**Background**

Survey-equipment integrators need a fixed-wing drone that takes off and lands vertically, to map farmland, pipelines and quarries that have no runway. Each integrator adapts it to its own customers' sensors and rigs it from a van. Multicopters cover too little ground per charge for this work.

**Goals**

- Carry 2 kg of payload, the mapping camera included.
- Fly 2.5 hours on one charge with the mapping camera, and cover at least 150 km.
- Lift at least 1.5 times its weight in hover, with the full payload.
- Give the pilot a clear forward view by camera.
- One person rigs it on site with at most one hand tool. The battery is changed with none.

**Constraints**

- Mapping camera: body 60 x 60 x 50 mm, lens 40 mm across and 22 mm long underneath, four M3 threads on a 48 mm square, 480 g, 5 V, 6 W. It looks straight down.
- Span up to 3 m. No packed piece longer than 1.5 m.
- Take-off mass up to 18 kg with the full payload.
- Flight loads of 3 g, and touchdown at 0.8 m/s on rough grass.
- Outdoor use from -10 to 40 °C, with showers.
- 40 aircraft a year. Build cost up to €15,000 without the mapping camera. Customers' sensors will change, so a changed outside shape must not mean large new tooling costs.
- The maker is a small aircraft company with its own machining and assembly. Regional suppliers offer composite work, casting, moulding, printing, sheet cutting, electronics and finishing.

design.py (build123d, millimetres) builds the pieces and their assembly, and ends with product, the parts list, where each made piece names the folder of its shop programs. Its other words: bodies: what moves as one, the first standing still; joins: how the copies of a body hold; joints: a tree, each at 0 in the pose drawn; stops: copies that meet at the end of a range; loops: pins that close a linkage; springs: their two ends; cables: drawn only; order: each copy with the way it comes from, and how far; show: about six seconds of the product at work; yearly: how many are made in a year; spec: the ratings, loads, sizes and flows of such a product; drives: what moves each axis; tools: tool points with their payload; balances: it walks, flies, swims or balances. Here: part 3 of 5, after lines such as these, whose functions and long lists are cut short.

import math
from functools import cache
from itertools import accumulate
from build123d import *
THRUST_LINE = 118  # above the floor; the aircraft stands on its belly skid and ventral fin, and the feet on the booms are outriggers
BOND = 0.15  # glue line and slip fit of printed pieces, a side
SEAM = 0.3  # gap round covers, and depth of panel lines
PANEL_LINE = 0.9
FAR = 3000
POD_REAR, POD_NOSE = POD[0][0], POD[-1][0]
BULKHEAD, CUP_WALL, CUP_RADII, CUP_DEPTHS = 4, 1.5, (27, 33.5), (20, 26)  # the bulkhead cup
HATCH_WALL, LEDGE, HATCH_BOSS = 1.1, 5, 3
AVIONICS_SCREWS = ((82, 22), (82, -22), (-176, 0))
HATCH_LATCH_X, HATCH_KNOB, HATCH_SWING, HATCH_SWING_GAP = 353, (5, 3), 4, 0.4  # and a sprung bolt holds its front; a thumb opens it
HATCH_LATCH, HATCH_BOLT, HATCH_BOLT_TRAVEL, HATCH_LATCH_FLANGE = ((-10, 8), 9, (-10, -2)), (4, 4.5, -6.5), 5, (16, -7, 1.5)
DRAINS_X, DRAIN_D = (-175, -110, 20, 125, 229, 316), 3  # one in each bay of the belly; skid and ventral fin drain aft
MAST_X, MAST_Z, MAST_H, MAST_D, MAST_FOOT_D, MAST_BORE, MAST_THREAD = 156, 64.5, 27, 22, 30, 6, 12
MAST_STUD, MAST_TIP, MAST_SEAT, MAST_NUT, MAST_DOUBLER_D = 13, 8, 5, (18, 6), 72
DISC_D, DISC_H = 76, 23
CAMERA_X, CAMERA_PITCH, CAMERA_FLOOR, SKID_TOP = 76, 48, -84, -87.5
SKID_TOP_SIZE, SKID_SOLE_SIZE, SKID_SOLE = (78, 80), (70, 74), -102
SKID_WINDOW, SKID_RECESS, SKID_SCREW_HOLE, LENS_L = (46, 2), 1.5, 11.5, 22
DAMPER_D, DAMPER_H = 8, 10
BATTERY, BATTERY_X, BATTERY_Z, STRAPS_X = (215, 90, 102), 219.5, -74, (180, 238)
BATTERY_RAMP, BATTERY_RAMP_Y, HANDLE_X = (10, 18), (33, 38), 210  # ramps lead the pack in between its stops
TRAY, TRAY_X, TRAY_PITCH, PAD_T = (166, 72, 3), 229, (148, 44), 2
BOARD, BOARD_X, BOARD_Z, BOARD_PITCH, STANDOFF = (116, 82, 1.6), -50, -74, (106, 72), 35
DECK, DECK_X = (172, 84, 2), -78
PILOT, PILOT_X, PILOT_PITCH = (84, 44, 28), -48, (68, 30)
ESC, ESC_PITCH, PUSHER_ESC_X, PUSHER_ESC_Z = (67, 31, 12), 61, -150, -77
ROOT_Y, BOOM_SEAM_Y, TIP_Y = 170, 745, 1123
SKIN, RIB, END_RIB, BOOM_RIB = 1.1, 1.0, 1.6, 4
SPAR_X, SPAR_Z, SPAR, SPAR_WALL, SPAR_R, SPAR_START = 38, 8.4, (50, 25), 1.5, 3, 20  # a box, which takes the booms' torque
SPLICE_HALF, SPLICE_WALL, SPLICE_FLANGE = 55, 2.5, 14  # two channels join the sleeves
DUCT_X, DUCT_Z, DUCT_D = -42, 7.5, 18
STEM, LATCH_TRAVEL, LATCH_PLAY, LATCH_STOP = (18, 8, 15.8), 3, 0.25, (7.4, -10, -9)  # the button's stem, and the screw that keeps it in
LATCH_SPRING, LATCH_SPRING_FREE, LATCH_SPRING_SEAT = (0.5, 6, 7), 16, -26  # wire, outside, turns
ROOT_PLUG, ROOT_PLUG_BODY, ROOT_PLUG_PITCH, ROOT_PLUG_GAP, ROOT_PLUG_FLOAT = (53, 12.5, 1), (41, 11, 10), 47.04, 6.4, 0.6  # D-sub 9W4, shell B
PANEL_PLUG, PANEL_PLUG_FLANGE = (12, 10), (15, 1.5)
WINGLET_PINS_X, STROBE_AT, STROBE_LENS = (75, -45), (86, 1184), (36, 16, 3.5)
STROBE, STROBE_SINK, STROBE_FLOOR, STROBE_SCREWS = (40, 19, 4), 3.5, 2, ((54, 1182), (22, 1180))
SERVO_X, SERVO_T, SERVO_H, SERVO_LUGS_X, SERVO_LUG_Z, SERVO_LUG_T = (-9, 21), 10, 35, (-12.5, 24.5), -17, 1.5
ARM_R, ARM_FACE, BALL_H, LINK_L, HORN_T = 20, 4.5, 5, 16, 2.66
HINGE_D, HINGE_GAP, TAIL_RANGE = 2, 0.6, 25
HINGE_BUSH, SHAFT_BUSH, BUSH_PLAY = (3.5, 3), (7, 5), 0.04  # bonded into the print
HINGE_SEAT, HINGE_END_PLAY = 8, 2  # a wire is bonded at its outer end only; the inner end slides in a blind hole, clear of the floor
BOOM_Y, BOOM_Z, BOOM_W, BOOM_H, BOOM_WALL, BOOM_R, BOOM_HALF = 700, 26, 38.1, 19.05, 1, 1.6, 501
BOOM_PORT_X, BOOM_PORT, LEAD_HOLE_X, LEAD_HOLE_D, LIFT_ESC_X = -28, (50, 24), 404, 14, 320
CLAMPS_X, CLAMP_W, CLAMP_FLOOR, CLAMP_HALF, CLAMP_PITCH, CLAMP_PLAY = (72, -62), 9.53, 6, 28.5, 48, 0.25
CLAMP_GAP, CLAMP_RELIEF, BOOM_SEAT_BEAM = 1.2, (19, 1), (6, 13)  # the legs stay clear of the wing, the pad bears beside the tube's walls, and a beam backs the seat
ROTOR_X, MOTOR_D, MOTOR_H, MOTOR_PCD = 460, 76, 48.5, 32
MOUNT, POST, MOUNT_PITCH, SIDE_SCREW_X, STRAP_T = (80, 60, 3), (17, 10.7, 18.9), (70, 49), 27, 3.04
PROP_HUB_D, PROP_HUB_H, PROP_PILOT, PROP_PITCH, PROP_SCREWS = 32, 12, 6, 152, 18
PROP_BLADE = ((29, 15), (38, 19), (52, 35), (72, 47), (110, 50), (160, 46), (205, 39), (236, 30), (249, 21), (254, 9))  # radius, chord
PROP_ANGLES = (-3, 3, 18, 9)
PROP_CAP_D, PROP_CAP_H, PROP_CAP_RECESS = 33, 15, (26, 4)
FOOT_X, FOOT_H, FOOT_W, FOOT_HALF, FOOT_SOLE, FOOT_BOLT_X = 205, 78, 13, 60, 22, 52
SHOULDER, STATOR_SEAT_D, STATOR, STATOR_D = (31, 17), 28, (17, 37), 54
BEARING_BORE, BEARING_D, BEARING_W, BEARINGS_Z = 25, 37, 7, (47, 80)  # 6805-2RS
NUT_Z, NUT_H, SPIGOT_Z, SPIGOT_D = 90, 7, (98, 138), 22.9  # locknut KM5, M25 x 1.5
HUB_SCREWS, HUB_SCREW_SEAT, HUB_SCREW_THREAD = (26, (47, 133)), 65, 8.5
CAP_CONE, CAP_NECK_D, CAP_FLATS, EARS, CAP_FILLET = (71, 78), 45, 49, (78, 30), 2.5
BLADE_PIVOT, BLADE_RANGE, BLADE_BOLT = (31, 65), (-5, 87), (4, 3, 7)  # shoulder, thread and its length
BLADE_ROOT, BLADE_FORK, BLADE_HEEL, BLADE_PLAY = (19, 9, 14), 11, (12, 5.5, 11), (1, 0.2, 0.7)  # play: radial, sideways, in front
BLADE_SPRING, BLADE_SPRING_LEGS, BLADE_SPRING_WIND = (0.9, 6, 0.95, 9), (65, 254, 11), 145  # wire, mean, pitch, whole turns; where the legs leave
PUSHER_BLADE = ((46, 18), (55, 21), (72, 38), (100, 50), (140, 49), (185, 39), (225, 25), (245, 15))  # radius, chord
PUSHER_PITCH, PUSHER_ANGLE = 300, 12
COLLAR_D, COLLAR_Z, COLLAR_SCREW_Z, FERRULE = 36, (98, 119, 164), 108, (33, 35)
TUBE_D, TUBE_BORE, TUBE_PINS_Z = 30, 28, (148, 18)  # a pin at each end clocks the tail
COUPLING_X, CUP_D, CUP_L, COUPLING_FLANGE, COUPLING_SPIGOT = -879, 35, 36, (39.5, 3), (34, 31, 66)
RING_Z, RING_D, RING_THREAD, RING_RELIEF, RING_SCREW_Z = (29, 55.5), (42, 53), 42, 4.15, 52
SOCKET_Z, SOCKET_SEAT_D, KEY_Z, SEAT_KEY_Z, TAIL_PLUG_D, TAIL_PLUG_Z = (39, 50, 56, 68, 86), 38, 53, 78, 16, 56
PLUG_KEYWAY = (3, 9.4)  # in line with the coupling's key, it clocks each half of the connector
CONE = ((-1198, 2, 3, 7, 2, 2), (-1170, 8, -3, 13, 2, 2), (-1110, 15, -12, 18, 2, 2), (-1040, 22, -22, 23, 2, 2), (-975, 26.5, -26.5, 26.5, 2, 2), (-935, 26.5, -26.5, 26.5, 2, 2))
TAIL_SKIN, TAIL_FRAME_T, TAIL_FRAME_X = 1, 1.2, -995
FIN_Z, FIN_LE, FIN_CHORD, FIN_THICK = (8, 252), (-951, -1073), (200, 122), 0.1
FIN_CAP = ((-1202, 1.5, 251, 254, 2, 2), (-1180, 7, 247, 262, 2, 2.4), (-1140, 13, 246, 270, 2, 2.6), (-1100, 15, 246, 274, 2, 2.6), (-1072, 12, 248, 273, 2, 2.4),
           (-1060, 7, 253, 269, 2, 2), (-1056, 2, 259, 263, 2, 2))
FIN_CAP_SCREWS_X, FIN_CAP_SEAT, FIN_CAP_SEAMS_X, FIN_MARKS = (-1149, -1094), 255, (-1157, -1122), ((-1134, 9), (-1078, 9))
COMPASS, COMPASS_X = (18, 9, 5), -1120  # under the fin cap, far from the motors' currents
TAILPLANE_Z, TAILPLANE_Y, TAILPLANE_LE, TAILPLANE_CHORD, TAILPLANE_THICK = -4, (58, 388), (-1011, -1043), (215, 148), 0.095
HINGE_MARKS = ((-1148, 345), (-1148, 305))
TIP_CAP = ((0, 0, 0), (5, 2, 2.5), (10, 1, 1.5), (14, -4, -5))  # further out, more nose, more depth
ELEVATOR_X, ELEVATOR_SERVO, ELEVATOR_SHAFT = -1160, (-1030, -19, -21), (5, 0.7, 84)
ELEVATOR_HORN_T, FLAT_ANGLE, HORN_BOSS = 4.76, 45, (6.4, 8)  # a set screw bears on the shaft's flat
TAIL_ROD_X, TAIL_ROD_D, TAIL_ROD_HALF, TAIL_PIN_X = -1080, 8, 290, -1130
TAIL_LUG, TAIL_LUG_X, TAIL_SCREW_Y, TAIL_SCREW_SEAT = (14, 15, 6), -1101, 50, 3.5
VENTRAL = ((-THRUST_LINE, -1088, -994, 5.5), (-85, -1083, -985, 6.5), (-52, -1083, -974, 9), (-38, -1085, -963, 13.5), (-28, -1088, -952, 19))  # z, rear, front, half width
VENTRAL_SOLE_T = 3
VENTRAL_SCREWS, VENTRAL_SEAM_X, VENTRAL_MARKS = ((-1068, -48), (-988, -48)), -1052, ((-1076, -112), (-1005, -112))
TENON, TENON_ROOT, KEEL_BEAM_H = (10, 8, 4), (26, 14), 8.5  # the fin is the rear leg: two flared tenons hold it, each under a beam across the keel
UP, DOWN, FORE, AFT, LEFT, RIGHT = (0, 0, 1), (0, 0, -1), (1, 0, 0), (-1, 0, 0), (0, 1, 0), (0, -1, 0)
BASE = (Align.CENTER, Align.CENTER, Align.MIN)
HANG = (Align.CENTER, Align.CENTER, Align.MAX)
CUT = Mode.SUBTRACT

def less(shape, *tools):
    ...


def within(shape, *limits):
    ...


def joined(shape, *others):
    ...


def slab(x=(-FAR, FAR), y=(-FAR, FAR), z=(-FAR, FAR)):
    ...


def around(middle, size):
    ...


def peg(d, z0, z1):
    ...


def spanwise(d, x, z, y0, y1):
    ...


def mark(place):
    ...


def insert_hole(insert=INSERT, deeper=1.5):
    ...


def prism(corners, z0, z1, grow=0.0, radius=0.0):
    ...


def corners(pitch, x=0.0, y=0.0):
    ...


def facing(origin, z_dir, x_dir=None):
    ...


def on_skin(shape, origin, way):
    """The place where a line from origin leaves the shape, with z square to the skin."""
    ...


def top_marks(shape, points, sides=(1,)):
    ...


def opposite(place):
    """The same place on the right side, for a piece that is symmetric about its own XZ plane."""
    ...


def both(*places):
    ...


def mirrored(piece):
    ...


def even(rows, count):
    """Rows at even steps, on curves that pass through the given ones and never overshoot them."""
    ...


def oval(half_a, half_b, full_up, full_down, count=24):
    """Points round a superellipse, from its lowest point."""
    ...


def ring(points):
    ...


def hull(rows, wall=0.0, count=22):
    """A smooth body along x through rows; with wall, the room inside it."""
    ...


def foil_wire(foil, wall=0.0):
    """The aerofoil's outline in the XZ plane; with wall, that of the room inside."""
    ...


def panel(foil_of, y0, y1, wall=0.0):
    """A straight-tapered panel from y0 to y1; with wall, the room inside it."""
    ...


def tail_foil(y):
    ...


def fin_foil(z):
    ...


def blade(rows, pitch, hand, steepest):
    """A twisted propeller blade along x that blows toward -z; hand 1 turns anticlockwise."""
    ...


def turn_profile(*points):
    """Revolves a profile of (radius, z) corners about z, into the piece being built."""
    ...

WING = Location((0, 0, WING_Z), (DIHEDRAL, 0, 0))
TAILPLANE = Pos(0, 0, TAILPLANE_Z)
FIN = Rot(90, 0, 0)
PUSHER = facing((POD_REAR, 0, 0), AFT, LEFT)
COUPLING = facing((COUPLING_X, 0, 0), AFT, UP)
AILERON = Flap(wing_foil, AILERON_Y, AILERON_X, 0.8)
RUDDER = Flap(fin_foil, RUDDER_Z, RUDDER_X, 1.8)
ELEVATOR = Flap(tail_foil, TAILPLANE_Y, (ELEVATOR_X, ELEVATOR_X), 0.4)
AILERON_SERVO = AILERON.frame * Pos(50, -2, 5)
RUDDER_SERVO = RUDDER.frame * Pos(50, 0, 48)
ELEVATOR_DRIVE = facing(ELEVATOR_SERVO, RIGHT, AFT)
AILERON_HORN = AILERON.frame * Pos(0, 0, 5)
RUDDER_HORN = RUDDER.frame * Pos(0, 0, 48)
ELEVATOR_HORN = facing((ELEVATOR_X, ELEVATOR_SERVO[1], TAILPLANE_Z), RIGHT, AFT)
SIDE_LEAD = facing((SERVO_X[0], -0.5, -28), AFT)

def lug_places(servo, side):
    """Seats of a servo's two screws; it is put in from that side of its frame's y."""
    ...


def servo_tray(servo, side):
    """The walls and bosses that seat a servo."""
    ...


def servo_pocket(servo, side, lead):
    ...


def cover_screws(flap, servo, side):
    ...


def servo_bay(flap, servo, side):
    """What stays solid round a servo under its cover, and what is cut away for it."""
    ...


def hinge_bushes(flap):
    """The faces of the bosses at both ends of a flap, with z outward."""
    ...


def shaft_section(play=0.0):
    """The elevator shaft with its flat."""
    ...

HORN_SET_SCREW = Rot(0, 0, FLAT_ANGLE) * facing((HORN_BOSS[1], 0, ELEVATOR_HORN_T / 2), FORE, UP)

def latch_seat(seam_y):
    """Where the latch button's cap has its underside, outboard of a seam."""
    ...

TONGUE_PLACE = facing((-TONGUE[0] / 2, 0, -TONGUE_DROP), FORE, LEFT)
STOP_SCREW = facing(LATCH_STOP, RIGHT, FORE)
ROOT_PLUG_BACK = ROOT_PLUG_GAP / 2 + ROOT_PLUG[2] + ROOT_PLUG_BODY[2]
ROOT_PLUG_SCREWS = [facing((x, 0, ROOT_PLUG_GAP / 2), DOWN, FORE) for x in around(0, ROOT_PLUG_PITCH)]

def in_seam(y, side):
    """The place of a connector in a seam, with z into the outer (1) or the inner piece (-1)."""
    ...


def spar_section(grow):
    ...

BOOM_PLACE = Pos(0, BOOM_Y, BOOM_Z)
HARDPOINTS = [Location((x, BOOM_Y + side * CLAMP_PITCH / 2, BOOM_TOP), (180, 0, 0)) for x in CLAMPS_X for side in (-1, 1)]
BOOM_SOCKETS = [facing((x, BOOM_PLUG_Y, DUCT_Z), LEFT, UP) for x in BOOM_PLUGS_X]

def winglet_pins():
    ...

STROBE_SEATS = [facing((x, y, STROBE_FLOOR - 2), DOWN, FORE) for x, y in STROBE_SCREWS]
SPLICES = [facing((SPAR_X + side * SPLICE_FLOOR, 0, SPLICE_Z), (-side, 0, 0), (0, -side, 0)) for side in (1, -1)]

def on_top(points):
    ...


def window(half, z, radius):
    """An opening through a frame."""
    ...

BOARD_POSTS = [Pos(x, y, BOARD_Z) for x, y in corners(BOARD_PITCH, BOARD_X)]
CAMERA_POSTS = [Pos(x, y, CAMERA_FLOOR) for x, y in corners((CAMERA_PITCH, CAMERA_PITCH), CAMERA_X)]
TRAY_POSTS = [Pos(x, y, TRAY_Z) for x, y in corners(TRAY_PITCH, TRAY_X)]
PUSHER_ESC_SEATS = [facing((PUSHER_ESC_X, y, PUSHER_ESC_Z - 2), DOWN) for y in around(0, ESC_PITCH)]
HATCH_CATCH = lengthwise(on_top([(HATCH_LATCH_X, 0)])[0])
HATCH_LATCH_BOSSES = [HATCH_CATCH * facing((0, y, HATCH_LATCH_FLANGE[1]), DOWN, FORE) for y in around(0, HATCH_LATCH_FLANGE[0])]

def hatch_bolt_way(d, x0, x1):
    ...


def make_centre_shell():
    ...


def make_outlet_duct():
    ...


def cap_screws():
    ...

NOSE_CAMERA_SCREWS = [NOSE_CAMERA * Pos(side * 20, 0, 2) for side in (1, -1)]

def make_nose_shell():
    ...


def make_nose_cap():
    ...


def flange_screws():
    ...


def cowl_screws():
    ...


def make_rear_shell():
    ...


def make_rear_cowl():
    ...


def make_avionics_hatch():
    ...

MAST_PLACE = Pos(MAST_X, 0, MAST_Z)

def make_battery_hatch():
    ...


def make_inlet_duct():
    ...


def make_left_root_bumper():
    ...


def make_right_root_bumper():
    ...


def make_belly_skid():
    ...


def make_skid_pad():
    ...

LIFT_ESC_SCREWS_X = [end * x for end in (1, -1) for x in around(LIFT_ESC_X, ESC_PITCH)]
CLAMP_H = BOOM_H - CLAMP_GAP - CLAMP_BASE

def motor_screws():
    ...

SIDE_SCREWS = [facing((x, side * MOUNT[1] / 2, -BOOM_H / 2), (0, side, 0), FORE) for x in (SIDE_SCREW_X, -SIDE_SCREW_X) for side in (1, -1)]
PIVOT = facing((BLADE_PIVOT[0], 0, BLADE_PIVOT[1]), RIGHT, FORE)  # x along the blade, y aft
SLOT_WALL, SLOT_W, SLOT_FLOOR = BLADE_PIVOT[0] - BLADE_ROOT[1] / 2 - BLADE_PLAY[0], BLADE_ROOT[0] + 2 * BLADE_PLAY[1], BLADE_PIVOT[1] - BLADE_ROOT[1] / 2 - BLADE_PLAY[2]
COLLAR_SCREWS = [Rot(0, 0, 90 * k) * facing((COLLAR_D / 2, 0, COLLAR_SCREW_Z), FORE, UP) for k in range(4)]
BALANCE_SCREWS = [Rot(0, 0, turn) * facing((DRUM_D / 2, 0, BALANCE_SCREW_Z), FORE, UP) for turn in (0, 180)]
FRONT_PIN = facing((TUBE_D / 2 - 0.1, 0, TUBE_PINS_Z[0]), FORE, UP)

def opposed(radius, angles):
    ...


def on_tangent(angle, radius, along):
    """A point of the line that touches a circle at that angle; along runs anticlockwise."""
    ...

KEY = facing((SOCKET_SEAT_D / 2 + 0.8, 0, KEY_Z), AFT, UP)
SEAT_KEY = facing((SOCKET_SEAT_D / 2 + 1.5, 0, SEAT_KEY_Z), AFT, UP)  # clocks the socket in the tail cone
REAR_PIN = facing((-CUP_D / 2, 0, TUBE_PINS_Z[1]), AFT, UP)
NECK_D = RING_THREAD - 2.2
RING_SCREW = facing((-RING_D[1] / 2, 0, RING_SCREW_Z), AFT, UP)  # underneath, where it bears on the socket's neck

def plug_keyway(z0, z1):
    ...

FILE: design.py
def make_tail_socket():
    face, thread_end, shoulder, web_z, end = SOCKET_Z
    thread, bore, seat, neck, plug = RING_THREAD / 2, COUPLING_SPIGOT[0] / 2, SOCKET_SEAT_D / 2, NECK_D / 2, TAIL_PLUG_D / 2 + 0.05
    with BuildPart() as socket:
        turn_profile((bore + 0.5, face), (thread - 1, face), (thread, face + 1), (thread, thread_end), (neck, thread_end), (neck, shoulder), (seat, shoulder), (seat, end - 0.5), (seat - 0.5, end),
                     (bore, end), (bore, web_z + 2.5), (plug, web_z + 2.5), (plug, web_z), (bore, web_z), (bore, face + 0.5))
        add(plug_keyway(web_z, web_z + 2.5), mode=CUT)
        with Locations(KEY, SEAT_KEY):
            Cylinder(1.49, 9, mode=CUT)
    return socket.part


def make_lock_ring():
    (front, end), thread, lip = RING_Z, RING_THREAD / 2, CUP_D / 2 + 0.15
    with BuildPart() as lock:
        turn_profile((lip, front), (RING_D[0] / 2 - 1, front), (RING_D[0] / 2 + 2.5, CUP_L), (RING_D[1] / 2, end - 8), (RING_D[1] / 2, end), (thread, end), (thread, CUP_L + RING_RELIEF),
                     (thread + 0.3, CUP_L + RING_RELIEF), (thread + 0.3, CUP_L), (lip, CUP_L))
        with Locations(RING_SCREW):
            Cylinder(1.5, 8, align=HANG, mode=CUT)
    return lock.part


# ---------------------------------------------------------------- tail

def ventral_section(z, rear, front, half, wall=0.0):
    return ring([Vector((rear + front) / 2 + b, a, z) for a, b in oval(half - wall, (front - rear) / 2 - 2 * wall, 2.6, 3.4)])


def keel(z0, z1, wall=0.0):
    return Solid.extrude(Face(ventral_section(z0, *VENTRAL[-1][1:], wall)), (0, 0, z1 - z0))


VENTRAL_SEATS = [facing((x, -6, z), RIGHT, FORE) for x, z in VENTRAL_SCREWS]
TAIL_PINS = [facing((TAIL_PIN_X, side * (TAILPLANE_Y[0] - 10), TAILPLANE_Z), (0, side, 0)) for side in (1, -1)]


TAIL_LOCK = facing((TAIL_LUG_X, TAIL_SCREW_Y, -TAIL_LUG[2] / 2), DOWN, FORE)
FIN_CAP_SEATS = [Pos(x, 0, FIN_CAP_SEAT) for x in FIN_CAP_SCREWS_X]
SHAFT_BUSHES = [ELEVATOR_HORN * Pos(0, 0, ARM_FACE + 1.5 + SHAFT_BUSH[1]), facing((ELEVATOR_X, TAILPLANE_Y[0], TAILPLANE_Z), LEFT)]  # beside the horn, and at the far end


def tail_lug(grow):
    wide, long, thick = TAIL_LUG
    return slab(around(TAIL_LUG_X, wide + 2 * grow), (TAILPLANE_Y[0] - long - grow, TAILPLANE_Y[0] + 1), around(0, thick + 2 * grow))


def tenons(play):
    """The fin's screws draw it against their right side."""
    (long, thick, past), (wide, flare_h), floor = TENON, TENON_ROOT, VENTRAL[-1][0]
    for x, z in VENTRAL_SCREWS:
        tip, knee = z - past - play, floor - flare_h - play
        outline = ((-thick / 2, tip), (thick / 2 + play, tip), (thick / 2 + play, knee), (wide / 2 + play, floor), (wide / 2 + play, floor + 0.5),
                   (-wide / 2 - play, floor + 0.5), (-wide / 2 - play, floor), (-thick / 2, knee - play))
        yield facing((x, 0, 0), FORE, LEFT) * prism(outline, -long / 2 - play, long / 2 + play)

def make_tail_cone():
    """Tail cone, fin and the middle of the tailplane, in one."""
    half, floor, wall, front = TAILPLANE_Y[0], VENTRAL[-1][0], TAIL_SKIN, CONE[-1][0]
    bay_solid, bay_away = servo_bay(RUDDER, RUDDER_SERVO, 1)
    fin_solid = [RUDDER.bay(wall, RIB), RUDDER.frame * peg(6, -11, 0), RUDDER.frame * peg(6, RUDDER.length, RUDDER.length + 16), *bay_solid,
                 *(spanwise(5.5, x, 0, FIN_Z[1] - 9, FIN_Z[1]) for x in FIN_CAP_SCREWS_X), less(slab(y=around(150, wall)), *(spanwise(7, x, 0, 140, 160) for x in (-1045, -1070, -1095)))]
    fin_away = [RUDDER.bay(), RUDDER.frame * peg(HINGE_D + BOND, -HINGE_SEAT, RUDDER.length + 20), *bay_away, spanwise(6, COMPASS_X, 0, *around(FIN_Z[1], 5))]
    locks = both(TAILPLANE * TAIL_LOCK)
    ring_holes = (Rot(0, 0, 45 + 90 * k) * Pos(SOCKET_SEAT_D / 2 + 3.9, 0, 0) * peg(3.6, 0, FAR) for k in range(4))
    frames = [COUPLING * less(slab(z=(SOCKET_Z[-1] - 1.6, SOCKET_Z[-1])), *ring_holes), less(slab(around(TAIL_FRAME_X, TAIL_FRAME_T), z=(-24, 45)), COUPLING * peg(SOCKET_SEAT_D, 0, FAR)),
              less(slab(around(TAIL_ROD_X, TAIL_FRAME_T), (-30, 30), (-FAR, 40)), window(5, (4, 14), 4)),
              *(slab(around(x, TENON[0] + 4), z=(-FAR, floor + KEEL_BEAM_H)) for x, _ in VENTRAL_SCREWS)]
    solid = [*(FIN * s for s in fin_solid), *frames, *servo_tray(ELEVATOR_DRIVE, 1), COUPLING * peg(SOCKET_SEAT_D + 2.7, 0, SOCKET_Z[-1]), slab((front - 1.6, FAR)),
             TAILPLANE * spanwise(TAIL_ROD_D + 2.3, TAIL_ROD_X, 0, -half, half), TAILPLANE * spanwise(7.6, ELEVATOR_X, 0, -half, half), *(p * peg(5.5, -1.5, 10) for p in TAIL_PINS),
             ELEVATOR_HORN * slab((-13, 13), z=(ARM_FACE - ELEVATOR_HORN_T - 1.8, ARM_FACE + 1.8)), *(b * peg(SHAFT_BUSH[0] + 2.6, -SHAFT_BUSH[1] - 1.2, 40) for b in SHAFT_BUSHES),
             COUPLING * slab((0, SOCKET_SEAT_D / 2 + 3), around(0, 5.8), (0, SOCKET_Z[-1])), *(p * peg(9, -16, 10) for p in locks), TAILPLANE * tail_lug(1.4), TAILPLANE * tail_lug(1.4).mirror(Plane.XZ)]
    rooms = joined(hull(CONE, 1, 10), FIN * panel(fin_foil, FIN_Z[0] + 1, FIN_Z[1] - RIB, wall), TAILPLANE * panel(tail_foil, RIB - half, half - RIB, wall), keel(floor + 1, -9, 1))
    with BuildPart() as cone:
        add(hull(CONE, 0, 10))
        add(FIN * panel(fin_foil, *FIN_Z))
        add(TAILPLANE * panel(tail_foil, -half, half))
        add(keel(floor, -8))
        add(less(rooms, *solid), mode=CUT)
        add(list(tenons(0)))
        add([FIN * a for a in fin_away], mode=CUT)
        add([*servo_pocket(ELEVATOR_DRIVE, 1, SIDE_LEAD), COUPLING * peg(SOCKET_SEAT_D + 2 * BOND, 0, SOCKET_Z[-1] + 1), TAILPLANE * spanwise(TAIL_ROD_D + 2 * BOND, TAIL_ROD_X, 0, -60, 60),
             TAILPLANE * spanwise(ELEVATOR_SHAFT[0] + 0.3, ELEVATOR_X, 0, -60, 60), *(p * peg(3 + BOND, 0, 11) for p in TAIL_PINS), *(s * peg(1.7, -11, 0) for s in VENTRAL_SEATS),
             ELEVATOR_HORN * slab((-11, 11), (-5.2, 20), (ARM_FACE - ELEVATOR_HORN_T - 0.3, ARM_FACE + 0.3))], mode=CUT)
        add([*(b * peg(SHAFT_BUSH[0] + BOND, -SHAFT_BUSH[1], 40) for b in SHAFT_BUSHES), *(s * peg(1.7, -11, 0) for s in FIN_CAP_SEATS),
             COUPLING * slab((0, SOCKET_SEAT_D / 2 + 1.8), around(0, 3 + BOND), (0, SEAT_KEY_Z + 2)), TAILPLANE * tail_lug(BOND), TAILPLANE * tail_lug(BOND).mirror(Plane.XZ),
             *(p * joined(peg(3.4, -1, 5), peg(6.4, TAIL_SCREW_SEAT, 12)) for p in locks)], mode=CUT)
        add([mark(on_skin(hull(CONE, 0, 10), (x, 0, z), side)) for x, z in FIN_MARKS for side in (LEFT, RIGHT)], mode=CUT)
    return cone.part


def make_ventral_fin():
    rows, sole, seam_z = even(VENTRAL, 9), VENTRAL[0][0], VENTRAL[2][0]
    outside, under_seams, inside, band = (Solid.make_loft([ventral_section(*row, wall) for row in rows]) for wall in (0, SEAM, 1, 1.8))
    mortises = (slab(around(x, TENON[0] + 4), z=(z - TENON[2] - 2, FAR)) for x, z in VENTRAL_SCREWS)
    room = less(inside, slab(z=(-FAR, sole + VENTRAL_SOLE_T)), *mortises, slab(around(VENTRAL_SEAM_X, 2), z=(-FAR, seam_z + 2)), less(slab(z=around(seam_z, 6)), band))
    seams = joined(slab(around(VENTRAL_SEAM_X, PANEL_LINE), z=(sole + 1, seam_z)), slab(z=around(seam_z, PANEL_LINE)))
    with BuildPart() as fin:
        add(outside)
        add(room, mode=CUT)
        add([less(seams, under_seams), *(mark(on_skin(outside, (x, 0, z), side)) for x, z in VENTRAL_MARKS for side in (LEFT, RIGHT))], mode=CUT)
        add([*tenons(0.25), *(s * joined(peg(2.6, -3, 1), peg(4.8, 0, 12)) for s in VENTRAL_SEATS)], mode=CUT)
        with Locations(facing((VENTRAL_SEAM_X + DRAIN_D, 0, sole + VENTRAL_SOLE_T + DRAIN_D / 2 + 0.1), AFT)):  # drains both bays, clear of the soil
            Cylinder(DRAIN_D / 2, VENTRAL_SEAM_X - VENTRAL[0][1] + 2 * DRAIN_D, align=BASE, mode=CUT)
    return fin.part


def fin_seat_foil(z):
    nose, chord, thick, _, _ = fin_foil(FIN_Z[1] - (FIN_Z[1] - z) * 1.05)
    return nose + BOND, chord + 1.5, (thick * chord + 2 * BOND) / (chord + 1.5), 0, 0


def make_fin_cap():
    with BuildPart() as cap:
        add(hull(FIN_CAP))
        add(less(hull(FIN_CAP, 1), slab(z=(0, FIN_Z[1] + 1.2)), *(s * peg(7.4, -3, 30) for s in FIN_CAP_SEATS)), mode=CUT)
        add([FIN * panel(fin_seat_foil, FIN_Z[1] - 9, FIN_Z[1]), slab(around(COMPASS_X, COMPASS[0] + 2), around(0, COMPASS[1] + 2), (FIN_Z[1] - 1, FIN_Z[1] + 4))], mode=CUT)
        add([s * joined(peg(2.6, -4, 1), peg(4.8, 0, 30)) for s in FIN_CAP_SEATS], mode=CUT)
        add([less(slab(around(x, PANEL_LINE), z=(FIN_CAP_SEAT, FAR)), hull(FIN_CAP, SEAM)) for x in FIN_CAP_SEAMS_X], mode=CUT)
    return cap.part


TIP_PIN = facing((ELEVATOR_X, TAILPLANE_Y[1] - 9, 0), LEFT, FORE)


@cache
def make_left_tailplane():
    y0, y1 = TAILPLANE_Y
    ribs = (170, TAIL_ROD_HALF - 6)
    pin = TAILPLANE.inverse() * TAIL_PINS[0]
    solid = [ELEVATOR.bay(TAIL_SKIN, 5), *(less(slab(y=around(y, TAIL_SKIN)), *(spanwise(8, x, 0, y - 2, y + 2) for x in (-1058, -1100, -1120))) for y in ribs),
             *(spanwise(TAIL_ROD_D + 2.3, TAIL_ROD_X, 0, *around(y, 6)) for y in ribs), spanwise(TAIL_ROD_D + 2.3, TAIL_ROD_X, 0, y0, y0 + 12),
             slab(around(TAIL_LUG_X, TAIL_LUG[0]), (y0, y0 + 6)), pin * peg(5.5, 10, 22)]
    with BuildPart() as half:
        add(panel(tail_foil, y0, y1))
        add(less(panel(tail_foil, y0 + RIB, y1 - RIB, TAIL_SKIN), *solid), mode=CUT)
        add(ELEVATOR.bay(0, 5), mode=CUT)
        add(tail_lug(0))
        chamfer(half.edges().group_by(Axis.Y)[0], 0.8)
        add([spanwise(TAIL_ROD_D + 2 * BOND, TAIL_ROD_X, 0, y0 - 1, TAIL_ROD_HALF + 3), pin * peg(3.3, 9, 20.5), TAIL_LOCK * insert_hole(),
             spanwise(10, -1050, 0, *around(y0, 5)), spanwise(8, -1090, 0, *around(y1, 5)), *top_marks(panel(tail_foil, y0, y1), HINGE_MARKS)], mode=CUT)
    return half.part


def make_right_tailplane():
    return mirrored(make_left_tailplane())


@cache
def make_left_elevator():
    with BuildPart() as elevator:
        add(ELEVATOR.shell(TAIL_SKIN, (5, 28), 10))
        with BuildSketch(Plane(ELEVATOR.frame * Rot(0, 0, 180 - FLAT_ANGLE))) as socket:
            add(shaft_section(0.1))
        extrude(socket.sketch, ELEVATOR_SHAFT[2] - TAILPLANE_Y[0] + 0.5, mode=CUT)
        add(TIP_PIN * peg(HINGE_D + 0.3, -0.5, 10), mode=CUT)
    return elevator.part


def make_right_elevator():
    return mirrored(make_left_elevator())


def make_tailplane_cap():
    """The same on both sides; y = 0 lies against the tailplane."""
    nose, chord, thick, _, _ = tail_foil(TAILPLANE_Y[1])
    shift = Pos(0, -TAILPLANE_Y[1], 0)

    def body(rows, wall):
        return Solid.make_loft([Pos(0, y, 0) * foil_wire((nose + more, chord + 2 * more, (thick * chord + 1 + deeper) / (chord + 2 * more), 0, 0), wall) for y, more, deeper in rows])

    with BuildPart() as cap:
        add(body(TIP_CAP, 0))
        add(less(within(body(TIP_CAP, 1.2), slab(y=(1.2, TIP_CAP[2][0]))), slab((-FAR, ELEVATOR_X + 4))), mode=CUT)
        add([shift * TIP_PIN * peg(HINGE_D + BOND, 8, 16), spanwise(8, -1090, 0, -1, 3)], mode=CUT)
        add(less(slab(around(ELEVATOR_X, PANEL_LINE)), body(TIP_CAP, SEAM)), mode=CUT)
    return cap.part


# ---------------------------------------------------------------- bought parts

def hex_socket(key, z, depth):
    with BuildSketch(Plane.XY.offset(z)) as socket:
        RegularPolygon(key / 2, 6, major_radius=False)
    return extrude(socket.sketch, -depth, mode=CUT)


def cap_screw(d, length):  # ISO 4762
    head, key = {2: (3.8, 1.5), 3: (5.5, 2.5), 4: (7, 3)}[d]
    with BuildPart() as screw:
        turn_profile((0, -length), (d / 2, -length), (d / 2, 0), (head / 2, 0), (head / 2, 0.9 * d), (head / 2 - 0.1 * d, d), (0, d))
        hex_socket(key, d, 0.5 * d)
    return screw.part


def button_screw(d, length):  # ISO 7380
    with BuildPart() as screw:
        turn_profile((0, -length), (d / 2, -length), (d / 2, 0), (0.95 * d, 0), (0.95 * d, 0.1 * d), (0.75 * d, 0.36 * d), (0.42 * d, 0.55 * d), (0, 0.55 * d))
        hex_socket(0.65 * d, 0.55 * d, 0.35 * d)
    return screw.part


def countersunk_screw(d, length):  # ISO 10642
    with BuildPart() as screw:
        turn_profile((0, -length), (d / 2, -length), (d / 2, -0.62 * d), (1.12 * d, 0), (0, 0))
        hex_socket(0.65 * d, 0, 0.35 * d)
    return screw.part


def tapping_screw(length):  # 2.2 pan head
    with BuildPart() as screw:
        turn_profile((0, -length), (0.2, -length), (1.1, 1.76 - length), (1.1, 0), (2.1, 0), (2.1, 1.06), (1.4, 1.83), (0, 1.83))
        with Locations((0, 0, 1.83)):
            Box(2.2, 0.5, 0.9, align=HANG, mode=CUT)
            Box(0.5, 2.2, 0.9, align=HANG, mode=CUT)
    return screw.part


def hex_nut(d, flats, height, collar=0.0):
    with BuildPart() as nut:
        with BuildSketch():
            RegularPolygon(flats / 2, 6, major_radius=False)
        extrude(amount=height)
        if collar:
            Cylinder(flats / 2 - 0.2, height + collar, align=BASE)
        Cylinder(d / 2, height + collar, align=BASE, mode=CUT)
    return nut.part


def bush(d, bore, z0, z1):
    with BuildPart() as tube:
        turn_profile((bore / 2, z0), (d / 2, z0), (d / 2, z1), (bore / 2, z1))
    return tube.part


def turned(*profile):
    with BuildPart() as unit:
        turn_profile(*profile)
    return unit.part


def case(size, radius, tapped=()):
    with BuildPart() as unit:
        with BuildSketch():
            RectangleRounded(size[0], size[1], radius)
        extrude(amount=size[2])
        if tapped:
            with Locations(*tapped):
                Cylinder(1.5, 6, align=BASE, mode=CUT)
    return unit.part


def make_controller():
    with BuildPart() as controller:
        add(case(ESC, 2))
        with Locations((0, 0, ESC[2])), GridLocations(0, 4, 1, 6):
            Box(ESC[0] - 12, 2, 2, align=HANG, mode=CUT)
        with Locations((0, 0, ESC[2])), GridLocations(ESC_PITCH, 0, 2, 1):
            Cylinder(1.5, 6, align=HANG, mode=CUT)
    return controller.part


def make_battery():
    with BuildPart() as pack:
        with BuildSketch(Plane.YZ):
            with Locations((0, BATTERY[2] / 2)):
                RectangleRounded(BATTERY[1], BATTERY[2], 9)
        extrude(amount=BATTERY[0] / 2, both=True)
        with BuildSketch(Plane.YZ.offset(HANDLE_X - BATTERY_X)) as handle:  # a webbing loop, which lies low under the hatch
            with Locations((0, BATTERY[2])):
                RectangleRounded(BATTERY[1] - 16, 32, 12)
                RectangleRounded(BATTERY[1] - 19, 29, 10.5, mode=CUT)
        extrude(handle.sketch, 10, both=True)
    return pack.part


def make_battery_strap():
    height = TRAY[2] + PAD_T + BATTERY[2]
    with BuildPart() as strap:
        with BuildSketch(Plane.YZ):
            with Locations((0, height / 2)):
                RectangleRounded(BATTERY[1] + 3, height + 3, 10.5)
                RectangleRounded(BATTERY[1], height, 9, mode=CUT)
        extrude(amount=10, both=True)
    return strap.part


def connector(size, nose, male):
    """One half of a connector; the halves meet at z = 0, and the male one lies above."""
    with BuildPart() as half:
        for (wide, thick), depth, mode in ((size[:2], size[2] if male else -size[2], Mode.ADD), (nose[:2], -nose[2], Mode.ADD if male else CUT)):
            with BuildSketch() as outline:
                if wide == thick:
                    Circle(wide / 2)
                else:
                    RectangleRounded(wide, thick, 2)
            extrude(outline.sketch, depth, mode=mode)
    return half.part


def round_connector(d, long, nose, male, flange_z, keyed=False):
    """One half of a round connector, with a flange that seats on a shoulder."""
    side = 1 if male else -1
    with BuildPart() as half:
        add(connector((d, d, long), nose, male))
        if keyed:
            add(slab((d / 2 - 1, d)), mode=CUT)
        add(bush(d + 3, d - 3, side * flange_z, side * (flange_z + PANEL_PLUG_FLANGE[1])))
    return half.part


def tail_connector(long, nose, male, flange_z):
    """A rib behind its flange lies in the keyway of its seat, and a flat polarises the nose."""
    (nose_d, _, nose_l), side = nose, 1 if male else -1
    flat = slab((nose_d / 2 - 1, nose_d), around(0, nose_d), (-nose_l, 0))
    with BuildPart() as half:
        add(round_connector(TAIL_PLUG_D, long, nose, male, flange_z))
        if male:
            chamfer(half.edges().group_by(Axis.Z)[0], 0.6)
            add(flat, mode=CUT)
        else:
            add(within(flat, peg(TAIL_PLUG_D - 1, -nose_l, 0)))
        add(slab((TAIL_PLUG_D / 2 - 1, PLUG_KEYWAY[1] - 0.1), around(0, PLUG_KEYWAY[0] - 0.06), (side * flange_z, side * long)))
    return half.part


def d_sub(male):
    """Flange and body lie above z = 0, and the shells of both halves meet across it."""
    with BuildPart() as half:
        with BuildSketch(Plane.XY.offset(ROOT_PLUG_GAP / 2)) as flange:
            RectangleRounded(*ROOT_PLUG[:2], 2)
            with GridLocations(ROOT_PLUG_PITCH, 0, 2, 1):
                Circle(1.2, mode=CUT)
        extrude(flange.sketch, ROOT_PLUG[2])
        with BuildSketch(Plane.XY.offset(ROOT_PLUG_BACK)) as body:
            RectangleRounded(*ROOT_PLUG_BODY[:2], 2)
        extrude(body.sketch, -ROOT_PLUG_BODY[2])
        with BuildSketch(Plane.XY.offset(ROOT_PLUG_GAP / 2)) as shell:
            if male:
                RectangleRounded(39.9, 9.3, 3)
                RectangleRounded(38.9, 8.3, 2.5, mode=CUT)
            else:
                RectangleRounded(38.4, 7.9, 2.4)
        extrude(shell.sketch, 0.4 - ROOT_PLUG_GAP)
        if not male:
            chamfer(half.edges().group_by(Axis.Z)[0], 0.8)
    return half.part


def box_tube(grow, length):
    with BuildPart() as tube:
        extrude(spar_section(grow), length)
        extrude(spar_section(grow - SPAR_WALL), length, mode=CUT)
    return tube.part


def spar_tube(d, bore, length):
    """A carbon tube whose entering end, at z = 0, is chamfered."""
    return turned((bore / 2, 0), (bore / 2 + 0.2, 0), (d / 2, 2), (d / 2, length), (bore / 2, length))


def make_tail_tube():
    with BuildPart() as tube:
        add(bush(TUBE_D, TUBE_BORE, COLLAR_Z[1], POD_REAR - COUPLING_X + CUP_L))
        with Locations(FRONT_PIN, PUSHER.inverse() * COUPLING * REAR_PIN):
            Cylinder(1.55, 10, mode=CUT)
    return tube.part


LATCH_SPRING_L = -LATCH_SPRING_SEAT - STEM[2]


def make_latch_spring():
    wire, outside, turns = LATCH_SPRING
    with BuildPart() as spring:
        with BuildLine() as coil:
            Helix((LATCH_SPRING_L - wire) / turns, LATCH_SPRING_L - wire, (outside - wire) / 2, (0, 0, wire / 2))
        with BuildSketch(Plane(coil.line @ 0, z_dir=coil.line % 0)):
            Circle(wire / 2)
        sweep(path=coil.line, is_frenet=True)
    return spring.part


def make_strobe_lens():
    long, wide, high = STROBE_LENS
    with BuildPart() as lens:
        with BuildSketch(Plane.XY.offset(-STROBE_SINK)) as foot:
            Ellipse(long / 2, wide / 2)
        extrude(foot.sketch, STROBE_SINK)
        domes = []
        for angle in map(math.radians, (0, 25, 50, 75)):
            with BuildSketch(Plane.XY.offset(high * math.sin(angle))) as dome:
                Ellipse(long / 2 * math.cos(angle), wide / 2 * math.cos(angle))
            domes.append(dome.sketch)
        loft(domes)
    return lens.part


def make_standoff():
    with BuildPart() as standoff:
        with BuildSketch():
            RegularPolygon(2.75, 6, major_radius=False)
        extrude(amount=STANDOFF)
        Cylinder(1.5, 6, align=HANG)
        with Locations((0, 0, STANDOFF)):
            Cylinder(1.5, 7, align=HANG, mode=CUT)
    return standoff.part


def make_damper():
    r = DAMPER_D / 2
    return turned((1.5, 0), (r, 0), (r, 2), (r - 0.8, DAMPER_H / 2), (r, DAMPER_H - 2), (r, DAMPER_H), (1.5, DAMPER_H), (1.5, DAMPER_H + 5), (0, DAMPER_H + 5), (0, 5), (1.5, 5))


def grommet(hole, wall, lips):
    """For a wall from z = 0 up, with a lip under it or on both sides."""
    r, bore, lip = hole / 2, hole / 2 - 0.9, hole / 2 + 1
    upper = ((lip, wall), (lip, wall + 1), (bore, wall + 1)) if lips == 2 else ((bore, wall),)
    return turned((bore, -1), (lip, -1), (lip, 0), (r, 0), (r, wall), *upper)


def make_port_edging():
    """Lines the boom's cable port; the wall lies from z = 0 up."""
    with BuildPart() as edging:
        for z, grow, height, mode in ((0, 0, BOOM_WALL, Mode.ADD), (-1, 2, 1, Mode.ADD), (BOOM_WALL, 2, 1, Mode.ADD), (-1, -1.8, BOOM_WALL + 2, CUT)):
            with BuildSketch(Plane.XY.offset(z)) as outline:
                SlotOverall(BOOM_PORT[0] + grow, BOOM_PORT[1] + grow)
            extrude(outline.sketch, height, mode=mode)
    return edging.part


def make_air_data_probe():
    """The pitot port looks along x; the static port is in the tip."""
    with BuildPart() as probe:
        turn_profile((0, -7), (3, -7), (3, 0), (6, 0), (6, 2), (4, 3), (4, 20), (2.8, 22), (2.8, 30), (1, 30), (1, 28.5), (0, 28.5))
        with Locations(facing((0, 0, 25), FORE)):
            Cylinder(0.8, 4, align=BASE, mode=CUT)
    return probe.part


def make_mapping_camera():
    with BuildPart() as camera:
        add(case((60, 60, 50), 4, corners((CAMERA_PITCH, CAMERA_PITCH))))
        turn_profile((0, 0), (20, 0), (20, -LENS_L), (16, -LENS_L), (14, 2 - LENS_L), (0, 3 - LENS_L))
    return camera.part


def make_nose_camera():
    with BuildPart() as camera:
        with BuildSketch():
            RectangleRounded(47, 28, 4)
            with Locations((20, 0), (-20, 0)):
                Circle(1.3, mode=CUT)
        extrude(amount=2)
        Box(28, 28, 10, align=BASE)
    return camera.part


def make_nose_lens():
    return turned((0, 10), (11, 10), (11, 16), (14, 18), (14, 22.5), (12, 22.5), (11.5, 21.5), (6, 23.2), (0, 23.8))


def make_gnss_antenna():
    r = DISC_D / 2
    with BuildPart() as antenna:
        with BuildSketch(Plane.XZ) as profile:
            with BuildLine():
                Polyline((0, DISC_H - 1), (5, DISC_H - 1), (5.5, DISC_H), (8, DISC_H))
                Spline((8, DISC_H), (26, DISC_H - 3.5), (r, 10), (31, 3), (MAST_D / 2 + 2, 0), tangents=((1, 0), (-1, -0.1)))
                Polyline((MAST_D / 2 + 2, 0), (MAST_THREAD / 2, 0), (MAST_THREAD / 2, MAST_TIP + 1), (0, MAST_TIP + 1), (0, DISC_H - 1))
            make_face()
        revolve(profile.sketch, Axis.Z)
    return antenna.part


def make_servo_case():
    with BuildPart() as servo:
        add(slab(SERVO_X, around(0, SERVO_T), (-SERVO_H, 0)))
        fillet(servo.edges().filter_by(Axis.Z), 1)
        with BuildSketch(Plane.XZ) as lugs:
            with Locations((sum(SERVO_LUGS_X) / 2, SERVO_LUG_Z)):
                SlotCenterToCenter(SERVO_LUGS_X[1] - SERVO_LUGS_X[0], 5.2)
            with Locations(*((x, SERVO_LUG_Z) for x in SERVO_LUGS_X)):
                Circle(1.2, mode=CUT)
        extrude(lugs.sketch, SERVO_LUG_T / 2, both=True)
        Cylinder(2.53, 6, align=HANG, mode=CUT)
    return servo.part


def make_servo_arm():
    """Output spline with its aluminium arm, which points along x."""
    with BuildPart() as arm:
        with BuildSketch(Plane.XY.offset(2)) as lever:
            Circle(4)
            Polygon((0, -3.6), (ARM_R, -2.6), (ARM_R, 2.6), (0, 3.6), align=None)
            with Locations((ARM_R, 0)):
                Circle(2.6)
                Circle(1, mode=CUT)
        extrude(lever.sketch, ARM_FACE - 2)
        turn_profile((0, -6), (2.5, -6), (2.5, 2), (0, 2))
    return arm.part


def make_link_ball():
    with BuildPart() as ball:
        Sphere(2.4)
        Cylinder(1.6, BALL_H)
        Cylinder(1.03, BALL_H, mode=CUT)
    return ball.part


def make_link_socket():
    with BuildPart() as link:
        Cylinder(3.7, 2.6)
        with Locations(Plane.YZ.offset(3.4)):
            Cylinder(2.1, LINK_L - 3.4, align=BASE)
        with Locations(Plane.YZ.offset(LINK_L)):
            Cylinder(1.25, 9, align=HANG, mode=CUT)
        Sphere(2.43, mode=CUT)
    return link.part


def windings(inner, outer, z0, z1, count, width):
    """Wound teeth round z, into the piece being built."""
    with BuildSketch(Plane.YZ.offset(inner)) as root:
        with Locations((0, (z0 + z1) / 2)):
            RectangleRounded(width * inner / outer, z1 - z0 - 4, 0.45 * width * inner / outer)
    with BuildSketch(Plane.YZ.offset(outer)) as tip:
        with Locations((0, (z0 + z1) / 2)):
            RectangleRounded(width, z1 - z0, 0.45 * width)
    coil = loft([root.sketch, tip.sketch], mode=Mode.PRIVATE)
    add([Rot(0, 0, 360 * k / count) * coil for k in range(count)])


MOTOR_BEARINGS_Z = (2, 29)


def make_lift_stator():
    with BuildPart() as stator:
        turn_profile((8, 0), (23, 0), (23, 3.6), (36.5, 3.6), (36.5, 4.8), (21, 4.8), (21, 7), (11, 7), (11, 12), (34.2, 12), (34.2, 27), (11, 27), (11, 34), (8, 34), (8, 29), (6.5, 29), (6.5, 7), (8, 7))
        windings(15, 32, 7.5, 33, 18, 9.6)
        with Locations(*motor_screws()):
            Cylinder(1.5, 6, align=BASE, mode=CUT)
    return stator.part


def make_lift_bell():
    r, rim, hub = MOTOR_D / 2, 32, 42
    with BuildPart() as bell:
        turn_profile((0, 0.5), (5.2, 0.5), (5.2, 2), (4, 2), (4, 34), (5.2, 34), (5.2, 36), (14, 36), (14, hub - 3), (r - 3, rim + 1.6), (r - 3, rim), (r, rim), (r, rim + 1.6), (r - 2, rim + 3),
                     (16, hub), (15, MOTOR_H), (PROP_PILOT / 2, MOTOR_H), (PROP_PILOT / 2, MOTOR_H + PROP_HUB_H + 6), (0, MOTOR_H + PROP_HUB_H + 6))
        with BuildSketch(Plane.XY.offset(rim)) as vents:
            with PolarLocations(0, 12):
                Polygon((18, -2.6), (34.2, -6.6), (34.2, 6.6), (18, 2.6), align=None)
        extrude(vents.sketch, 12, mode=CUT)
        with Locations((0, PROP_SCREWS / 2, MOTOR_H), (0, -PROP_SCREWS / 2, MOTOR_H)):
            Cylinder(1.5, 9, align=HANG, mode=CUT)
    return bell.part


def propeller(hand):
    vane = Pos(0, 0, PROP_HUB_H / 2 + 0.5) * blade(PROP_BLADE, PROP_PITCH, hand, 12)
    with BuildPart() as prop:
        Cylinder(PROP_HUB_D / 2, PROP_HUB_H, align=BASE)
        with BuildSketch(Plane.XY.offset(1)) as grips:
            RectangleRounded(66, 20, 4)
        extrude(grips.sketch, PROP_HUB_H - 1.5)
        with Locations((25, 0, PROP_HUB_H - 0.5), (-25, 0, PROP_HUB_H - 0.5)):
            Cylinder(4, 2, align=BASE)
        add([vane, Rot(0, 0, 180) * vane])
        Cylinder(PROP_PILOT / 2 + 0.03, PROP_HUB_H, align=BASE, mode=CUT)
        with Locations((0, PROP_SCREWS / 2), (0, -PROP_SCREWS / 2)):
            Cylinder(1.7, PROP_HUB_H, align=BASE, mode=CUT)
    return prop.part


def make_pusher_blade():
    """Its forked root holds the spring; folded, its heel lies on the wall of the cap's slot."""
    (wide, thick, long), (heel_w, *heel), fold = BLADE_ROOT, BLADE_HEEL, math.radians(BLADE_RANGE[1])
    roof = [on_tangent(BLADE_SPRING_LEGS[0], sum(BLADE_SPRING[:2]) / 2, -along) for along in (3.4, 22)]
    with BuildPart() as pusher:
        with BuildSketch(Plane(PIVOT)) as root:
            Circle(thick / 2)
            Rectangle(long, thick, align=(Align.MIN, Align.CENTER))
        extrude(root.sketch, wide / 2, both=True)
        chamfer(pusher.edges().filter_by(lambda e: abs(e.center().Y) > wide / 2 - 0.1), 1.3)
        with BuildSketch(Plane(PIVOT)) as stop:
            Polygon((heel[0], 0), (heel[1] + 3, 0), (heel[1] + 3, thick / 2), *((x, (BLADE_PIVOT[0] - SLOT_WALL + x * math.cos(fold)) / math.sin(fold)) for x in heel[::-1]), align=None)
        extrude(stop.sketch, heel_w / 2, both=True)
        with BuildSketch(Plane.YZ.offset(BLADE_PIVOT[0] + long - 1)) as shank:
            with Locations((0, BLADE_PIVOT[1])):
                RectangleRounded(wide - 0.4, thick - 0.4, 3)
        with BuildSketch(Plane.YZ.offset(PUSHER_BLADE[2][0])) as run_out:
            with Locations((0, BLADE_PIVOT[1] - 1)):
                RectangleRounded(14, 1.6, 0.7, rotation=25)
        loft([shank.sketch, run_out.sketch])
        add(Location((0, 0, BLADE_PIVOT[1]), (180, 0, 0)) * blade(PUSHER_BLADE, PUSHER_PITCH, 1, 25))
        with BuildSketch(Plane(PIVOT)) as fork:
            Polygon((-thick, -thick), (roof[1].X, -thick), roof[1], roof[0], (roof[0].X, thick), (-thick, thick), align=None)
        extrude(fork.sketch, BLADE_FORK / 2, both=True, mode=CUT)
        with Locations(PIVOT):
            Cylinder(BLADE_BOLT[0] / 2 + 0.025, wide, mode=CUT)
    return pusher.part


def make_blade_bolt():  # ISO 7379
    (d, thread_d, thread_l), shoulder = BLADE_BOLT, EARS[1]
    r, end = d / 2 - 0.015, -shoulder - thread_l
    with BuildPart() as bolt:
        turn_profile((0, end), (thread_d / 2, end), (thread_d / 2, -shoulder), (r, -shoulder), (r, 0), (3.5, 0), (3.5, 2.7), (3.2, 3), (0, 3))
        hex_socket(2, 3, 1.8)
    return bolt.part


def make_hatch_latch():
    (long, wide, high), (pitch, top, thick), knob = HATCH_LATCH, HATCH_LATCH_FLANGE, HATCH_KNOB[0] / 2
    with BuildPart() as latch:
        add(slab(long, around(0, wide), high))
        with BuildSketch(Plane.XY.offset(top)) as flange:
            SlotCenterToCenter(pitch, 6, 90)
            with GridLocations(0, pitch, 1, 2):
                Circle(1.2, mode=CUT)
        extrude(flange.sketch, -thick)
        add([slab((-knob - HATCH_BOLT_TRAVEL, knob), around(0, 2 * knob + 0.1), (high[0] + 1, 0)), hatch_bolt_way(HATCH_BOLT[0] + 0.1, 0, long[1])], mode=CUT)
    return latch.part


def make_hatch_bolt():
    """Bevelled underneath, so that the hatch clicks shut."""
    (d, reach, z), (knob, proud), tip = HATCH_BOLT, HATCH_KNOB, HATCH_LATCH[0][1] + HATCH_BOLT[1]
    with BuildPart() as bolt:
        add(slab(around(0, knob), around(0, knob), (HATCH_LATCH[2][0] + 1.05, proud)))
        fillet(bolt.edges().group_by(Axis.Z)[-1], 0.8)
        add(hatch_bolt_way(d, 0, tip))
        with BuildSketch(Plane.XZ) as bevel:
            Polygon((tip - reach, z - d), (tip + 1, z - d), (tip + 1, z + d / 2 + 1), align=None)
        extrude(bevel.sketch, d, both=True, mode=CUT)
    return bolt.part


def make_pusher_stator():
    with BuildPart() as stator:
        turn_profile((STATOR_SEAT_D / 2 + 0.02, STATOR[0]), (STATOR_D / 2, STATOR[0]), (STATOR_D / 2, STATOR[1]), (STATOR_SEAT_D / 2 + 0.02, STATOR[1]))
        windings(17.5, 25.5, STATOR[0] - 6, STATOR[1] + 6, 12, 11.4)
    return stator.part


def make_locknut():
    with BuildPart() as nut:
        turn_profile((BEARING_BORE / 2, 0), (16, 0), (19, 1.7), (19, NUT_H), (BEARING_BORE / 2, NUT_H))
        with PolarLocations(19, 4):
            Box(4, 5, NUT_H, align=BASE, mode=CUT)
    return nut.part


# ---------------------------------------------------------------- where everything stands

DATUM = Pos(0, 0, THRUST_LINE)
FLIP = Rot(180, 0, 0)
WINGS = both(WING)
BOOMS = both(BOOM_PLACE)
PODS = [boom * Rot(0, 0, turn) * Pos(ROTOR_X, 0, 0) for turn in (0, 180) for boom in BOOMS]  # front left, front right, rear left, rear right
MOUNTS = [p * Pos(0, 0, BOOM_H / 2) for p in PODS]
MOTORS = [m * Pos(0, 0, MOUNT[2]) for m in MOUNTS]
ROTORS = [Location(m.position, (0, 0, angle)) for m, angle in zip(MOTORS, PROP_ANGLES)]

PROPS = [r * Pos(0, 0, MOTOR_H) for r in ROTORS]
STRAPS = [p * Pos(0, 0, -BOOM_H / 2 - STRAP_T) for p in PODS]
FEET = [b * Pos(FOOT_X, 0, -BOOM_H / 2) for b in BOOMS]
SPINNER = PUSHER * Rot(0, 0, -PUSHER_ANGLE)
BLADES = [SPINNER * Rot(0, 0, turn) for turn in (0, 180)]
DECK_Z = BOARD_Z + BOARD[2] + STANDOFF
DECK_TOP = DECK_Z + DECK[2]
SEAMS = (ROOT_Y, BOOM_SEAM_Y)
DISC = MAST_PLACE * Pos(0, 0, MAST_H)
BOOM_PLUGS = both(*(WING * s for s in BOOM_SOCKETS))
CLAMPS = [b * Pos(x, 0, -BOOM_H / 2) for b in BOOMS for x in CLAMPS_X]
LATCHES = both(*(WING * latch_seat(y) for y in SEAMS))  # left root, left outer, right root, right outer
TONGUES = [p * Rot(0, 0, turn) * TONGUE_PLACE for p, turn in zip(LATCHES, (0, 0, 180, 180))]
RECEIVER_AT, RADIO_AT, AIRSPEED_AT = (-136, 22), (-136, -22), (-74, -33)

# One servo and one horn for each of: left aileron, right aileron, elevator, rudder
SERVOS = [*both(WING * AILERON_SERVO), ELEVATOR_DRIVE, FIN * RUDDER_SERVO]
ARMS = [*both(WING * AILERON_SERVO * Rot(0, 0, 90)), ELEVATOR_DRIVE * Rot(0, 0, 90), FIN * RUDDER_SERVO * Rot(0, 0, 90)]
HORNS = [*both(WING * AILERON_HORN * Rot(0, 0, 90)), ELEVATOR_HORN * Rot(0, 0, 90), FIN * RUDDER_HORN * Rot(0, 0, 90)]
BALLS = [lever * Pos(ARM_R, 0, ARM_FACE + BALL_H / 2) for pair in zip(ARMS, HORNS) for lever in pair]
LINKS = [facing(b.position, Plane(b).z_dir, BALLS[k ^ 1].position - b.position) for k, b in enumerate(BALLS)]
ROD_LENGTHS = [round((a.position - b.position).length) - 2 * LINK_L + 14 for a, b in zip(BALLS[::2], BALLS[1::2])]
RODS = [facing((a.position + b.position) / 2, a.position - b.position) * Pos(0, 0, length / 2) for a, b, length in zip(BALLS[::2], BALLS[1::2], ROD_LENGTHS)]
HORN_FACE, ELEVATOR_HORN_FACE = (Rot(0, 0, -90) * Pos(0, 0, ARM_FACE - thick) for thick in (HORN_T, ELEVATOR_HORN_T))

HATCH_SCREWS = on_top(AVIONICS_SCREWS)
AILERON_COVER_SCREWS = cover_screws(AILERON, AILERON_SERVO, -1)

# Places of the fasteners and small parts; z points the way that each comes out
PLACES = {
    "Hatch screw": HATCH_SCREWS,
    "Insert": [*(p * Pos(0, 0, -HATCH_BOSS) for p in HATCH_SCREWS), *BOARD_POSTS, *TRAY_POSTS, *both(TAILPLANE * TAIL_LOCK)],
    "Hardpoint insert": [*HARDPOINTS, *map(opposite, HARDPOINTS)],
    "Clamp screw": both(*(h * Pos(0, 0, CLAMP_GAP + CLAMP_H) for h in HARDPOINTS)),
    "Tray screw": [p * Pos(0, 0, TRAY[2]) for p in TRAY_POSTS],
    "Standoff": [p * Pos(0, 0, BOARD[2]) for p in BOARD_POSTS],
    "Deck screw": [*(Pos(x, y, DECK_TOP) for x, y in corners(BOARD_PITCH, BOARD_X)), *(Pos(x, y, DECK_Z) * FLIP for x, y in corners(PILOT_PITCH, PILOT_X))],
    "Damper": [*CAMERA_POSTS, *(Pos(x, y, DECK_TOP) for x, y in corners(PILOT_PITCH, PILOT_X))],
    "Skid screw": [p * Pos(0, 0, -12) * FLIP for p in CAMERA_POSTS],
    "Controller screw": [*(p * Pos(x - ROTOR_X, 0, -BOOM_H / 2) * FLIP for p in PODS for x in LIFT_ESC_SCREWS_X[:2]), *PUSHER_ESC_SEATS],
    "Cap screw": cap_screws(),
    "Nose camera screw": NOSE_CAMERA_SCREWS,
    "Cowl screw": cowl_screws(),
    "Flange screw": [PUSHER * p * Pos(0, 0, -BULKHEAD) * FLIP for p in flange_screws()],
    "Hub screw": [SPINNER * Pos(x, y, HUB_SCREW_SEAT) for x, y in opposed(*HUB_SCREWS)],
    "Blade bolt": [b * PIVOT * Pos(0, 0, EARS[1] / 2) for b in BLADES],
    "Blade nut": [b * PIVOT * Pos(0, 0, -EARS[1] / 2) * FLIP for b in BLADES],
    "Hatch latch screw": [p * Pos(0, 0, HATCH_LATCH_FLANGE[2]) for p in HATCH_LATCH_BOSSES],
    "Collar screw": [PUSHER * p for p in COLLAR_SCREWS],
    "Ring set screw": [COUPLING * RING_SCREW * Pos(0, 0, 6 - (RING_D[1] - NECK_D) / 2)],
    "Latch screw": both(*(WING * latch_seat(y) * STOP_SCREW for y in SEAMS)),
    "Root socket screw": both(*(WING * in_seam(ROOT_Y, -1) * s for s in ROOT_PLUG_SCREWS)),
    "Root plug screw": both(*(WING * in_seam(ROOT_Y, 1) * s for s in ROOT_PLUG_SCREWS)),
    "Splice bolt": [SPLICES[0] * Pos(0, 0, -SPLICE_WALL) * FLIP],
    "Splice nut": [SPLICES[1] * Pos(0, 0, -SPLICE_WALL) * FLIP],
    "Strobe screw": [opposite(WING * s) for s in STROBE_SEATS],
    "Hinge bush": [*both(*(WING * p for p in hinge_bushes(AILERON))), *(FIN * p for p in hinge_bushes(RUDDER))],
    "Shaft bush": SHAFT_BUSHES,
    "Horn set screw": [HORNS[2] * ELEVATOR_HORN_FACE * HORN_SET_SCREW * Pos(0, 0, 6 - HORN_BOSS[1] + ELEVATOR_SHAFT[0] / 2 - ELEVATOR_SHAFT[1])],
    "Balance screw": [SPINNER * p for p in BALANCE_SCREWS],
    "Tube pin": [pin * Pos(0, 0, -4) for pin in (PUSHER * FRONT_PIN, COUPLING * REAR_PIN)],
    "Fin cap screw": FIN_CAP_SEATS,
    "Winglet pin": both(*(WING * p for p in winglet_pins())),
    "Tailplane pin": TAIL_PINS,
    "Elevator pin": both(TAILPLANE * TIP_PIN),
    "Tailplane screw": both(TAILPLANE * TAIL_LOCK * Pos(0, 0, TAIL_SCREW_SEAT)),
    "Ventral screw": VENTRAL_SEATS,
    "Servo screw": [*both(*lug_places(WING * AILERON_SERVO, -1)), *lug_places(ELEVATOR_DRIVE, 1), *lug_places(SERVOS[3], 1)],
    "Cover screw": [*both(*(WING * p for p in AILERON_COVER_SCREWS)), *(FIN * p for p in cover_screws(RUDDER, RUDDER_SERVO, 1))],
    "Link screw": [b * Pos(0, 0, BALL_H / 2) for b in BALLS],
    "Link nut": [link * facing((LINK_L, 0, 0), FORE, UP) for link in LINKS],
    "Motor screw": [m * Pos(x, y, 0) * FLIP for m in MOUNTS for x, y in motor_screws()],
    "Mount screw": [m * Pos(x, y, 0) for m in MOTORS for x, y in corners(MOUNT_PITCH)],
    "Mount nut": [s * Pos(x, y, 0) * FLIP for s in STRAPS for x, y in corners(MOUNT_PITCH)],
    "Pod screw": [m * s * Pos(0, 0, 4) for m in MOUNTS for s in SIDE_SCREWS],
    "Propeller screw": [p * Pos(0, side * PROP_SCREWS / 2, PROP_HUB_H + PROP_CAP_H - PROP_CAP_RECESS[1]) for p in PROPS for side in (1, -1)],
    "Rivet nut": [f * Pos(side * FOOT_BOLT_X, 0, 0) * FLIP for f in FEET for side in (1, -1)],
    "Foot bolt": [f * Pos(side * FOOT_BOLT_X, 0, -4) * FLIP for f in FEET for side in (1, -1)],
}


def copies(places, piece):
    return [DATUM * place * piece for place in (PLACES[places] if isinstance(places, str) else places)]


def spar_places(x, z, y):
    return both(WING * facing((x, y, z), LEFT, FORE))


def plug_places(y):
    return spar_places(DUCT_X, DUCT_Z, y)


if __name__ == "__main__":
    tapping, long_tapping, dowel = tapping_screw(6.5), tapping_screw(9.5), bush(3, 0, 0, 20)
    assembly = Compound(children=[
        DATUM * make_centre_shell(),  # Centre shell-1
        DATUM * make_nose_shell(),  # Nose shell-1
        DATUM * make_rear_shell(),  # Rear shell-1
        DATUM * make_nose_cap(),  # Nose cap-1
        DATUM * make_rear_cowl(),  # Rear cowl-1
        DATUM * make_avionics_hatch(),  # Avionics hatch-1
        DATUM * make_battery_hatch(),  # Battery hatch-1
        DATUM * HATCH_CATCH * make_hatch_latch(),  # Hatch latch-1
        DATUM * HATCH_CATCH * make_hatch_bolt(),  # Hatch bolt-1
        DATUM * make_inlet_duct(),  # Inlet duct-1
        DATUM * make_outlet_duct(),  # Outlet duct-1
        DATUM * WINGS[0] * make_left_root_bumper(),  # Left root bumper-1
        DATUM * WINGS[1] * make_right_root_bumper(),  # Right root bumper-1
        DATUM * Pos(CAMERA_X, 0, SKID_SOLE) * make_belly_skid(),  # Belly skid-1
        Pos(CAMERA_X, 0, 0) * make_skid_pad(),  # Skid pad-1
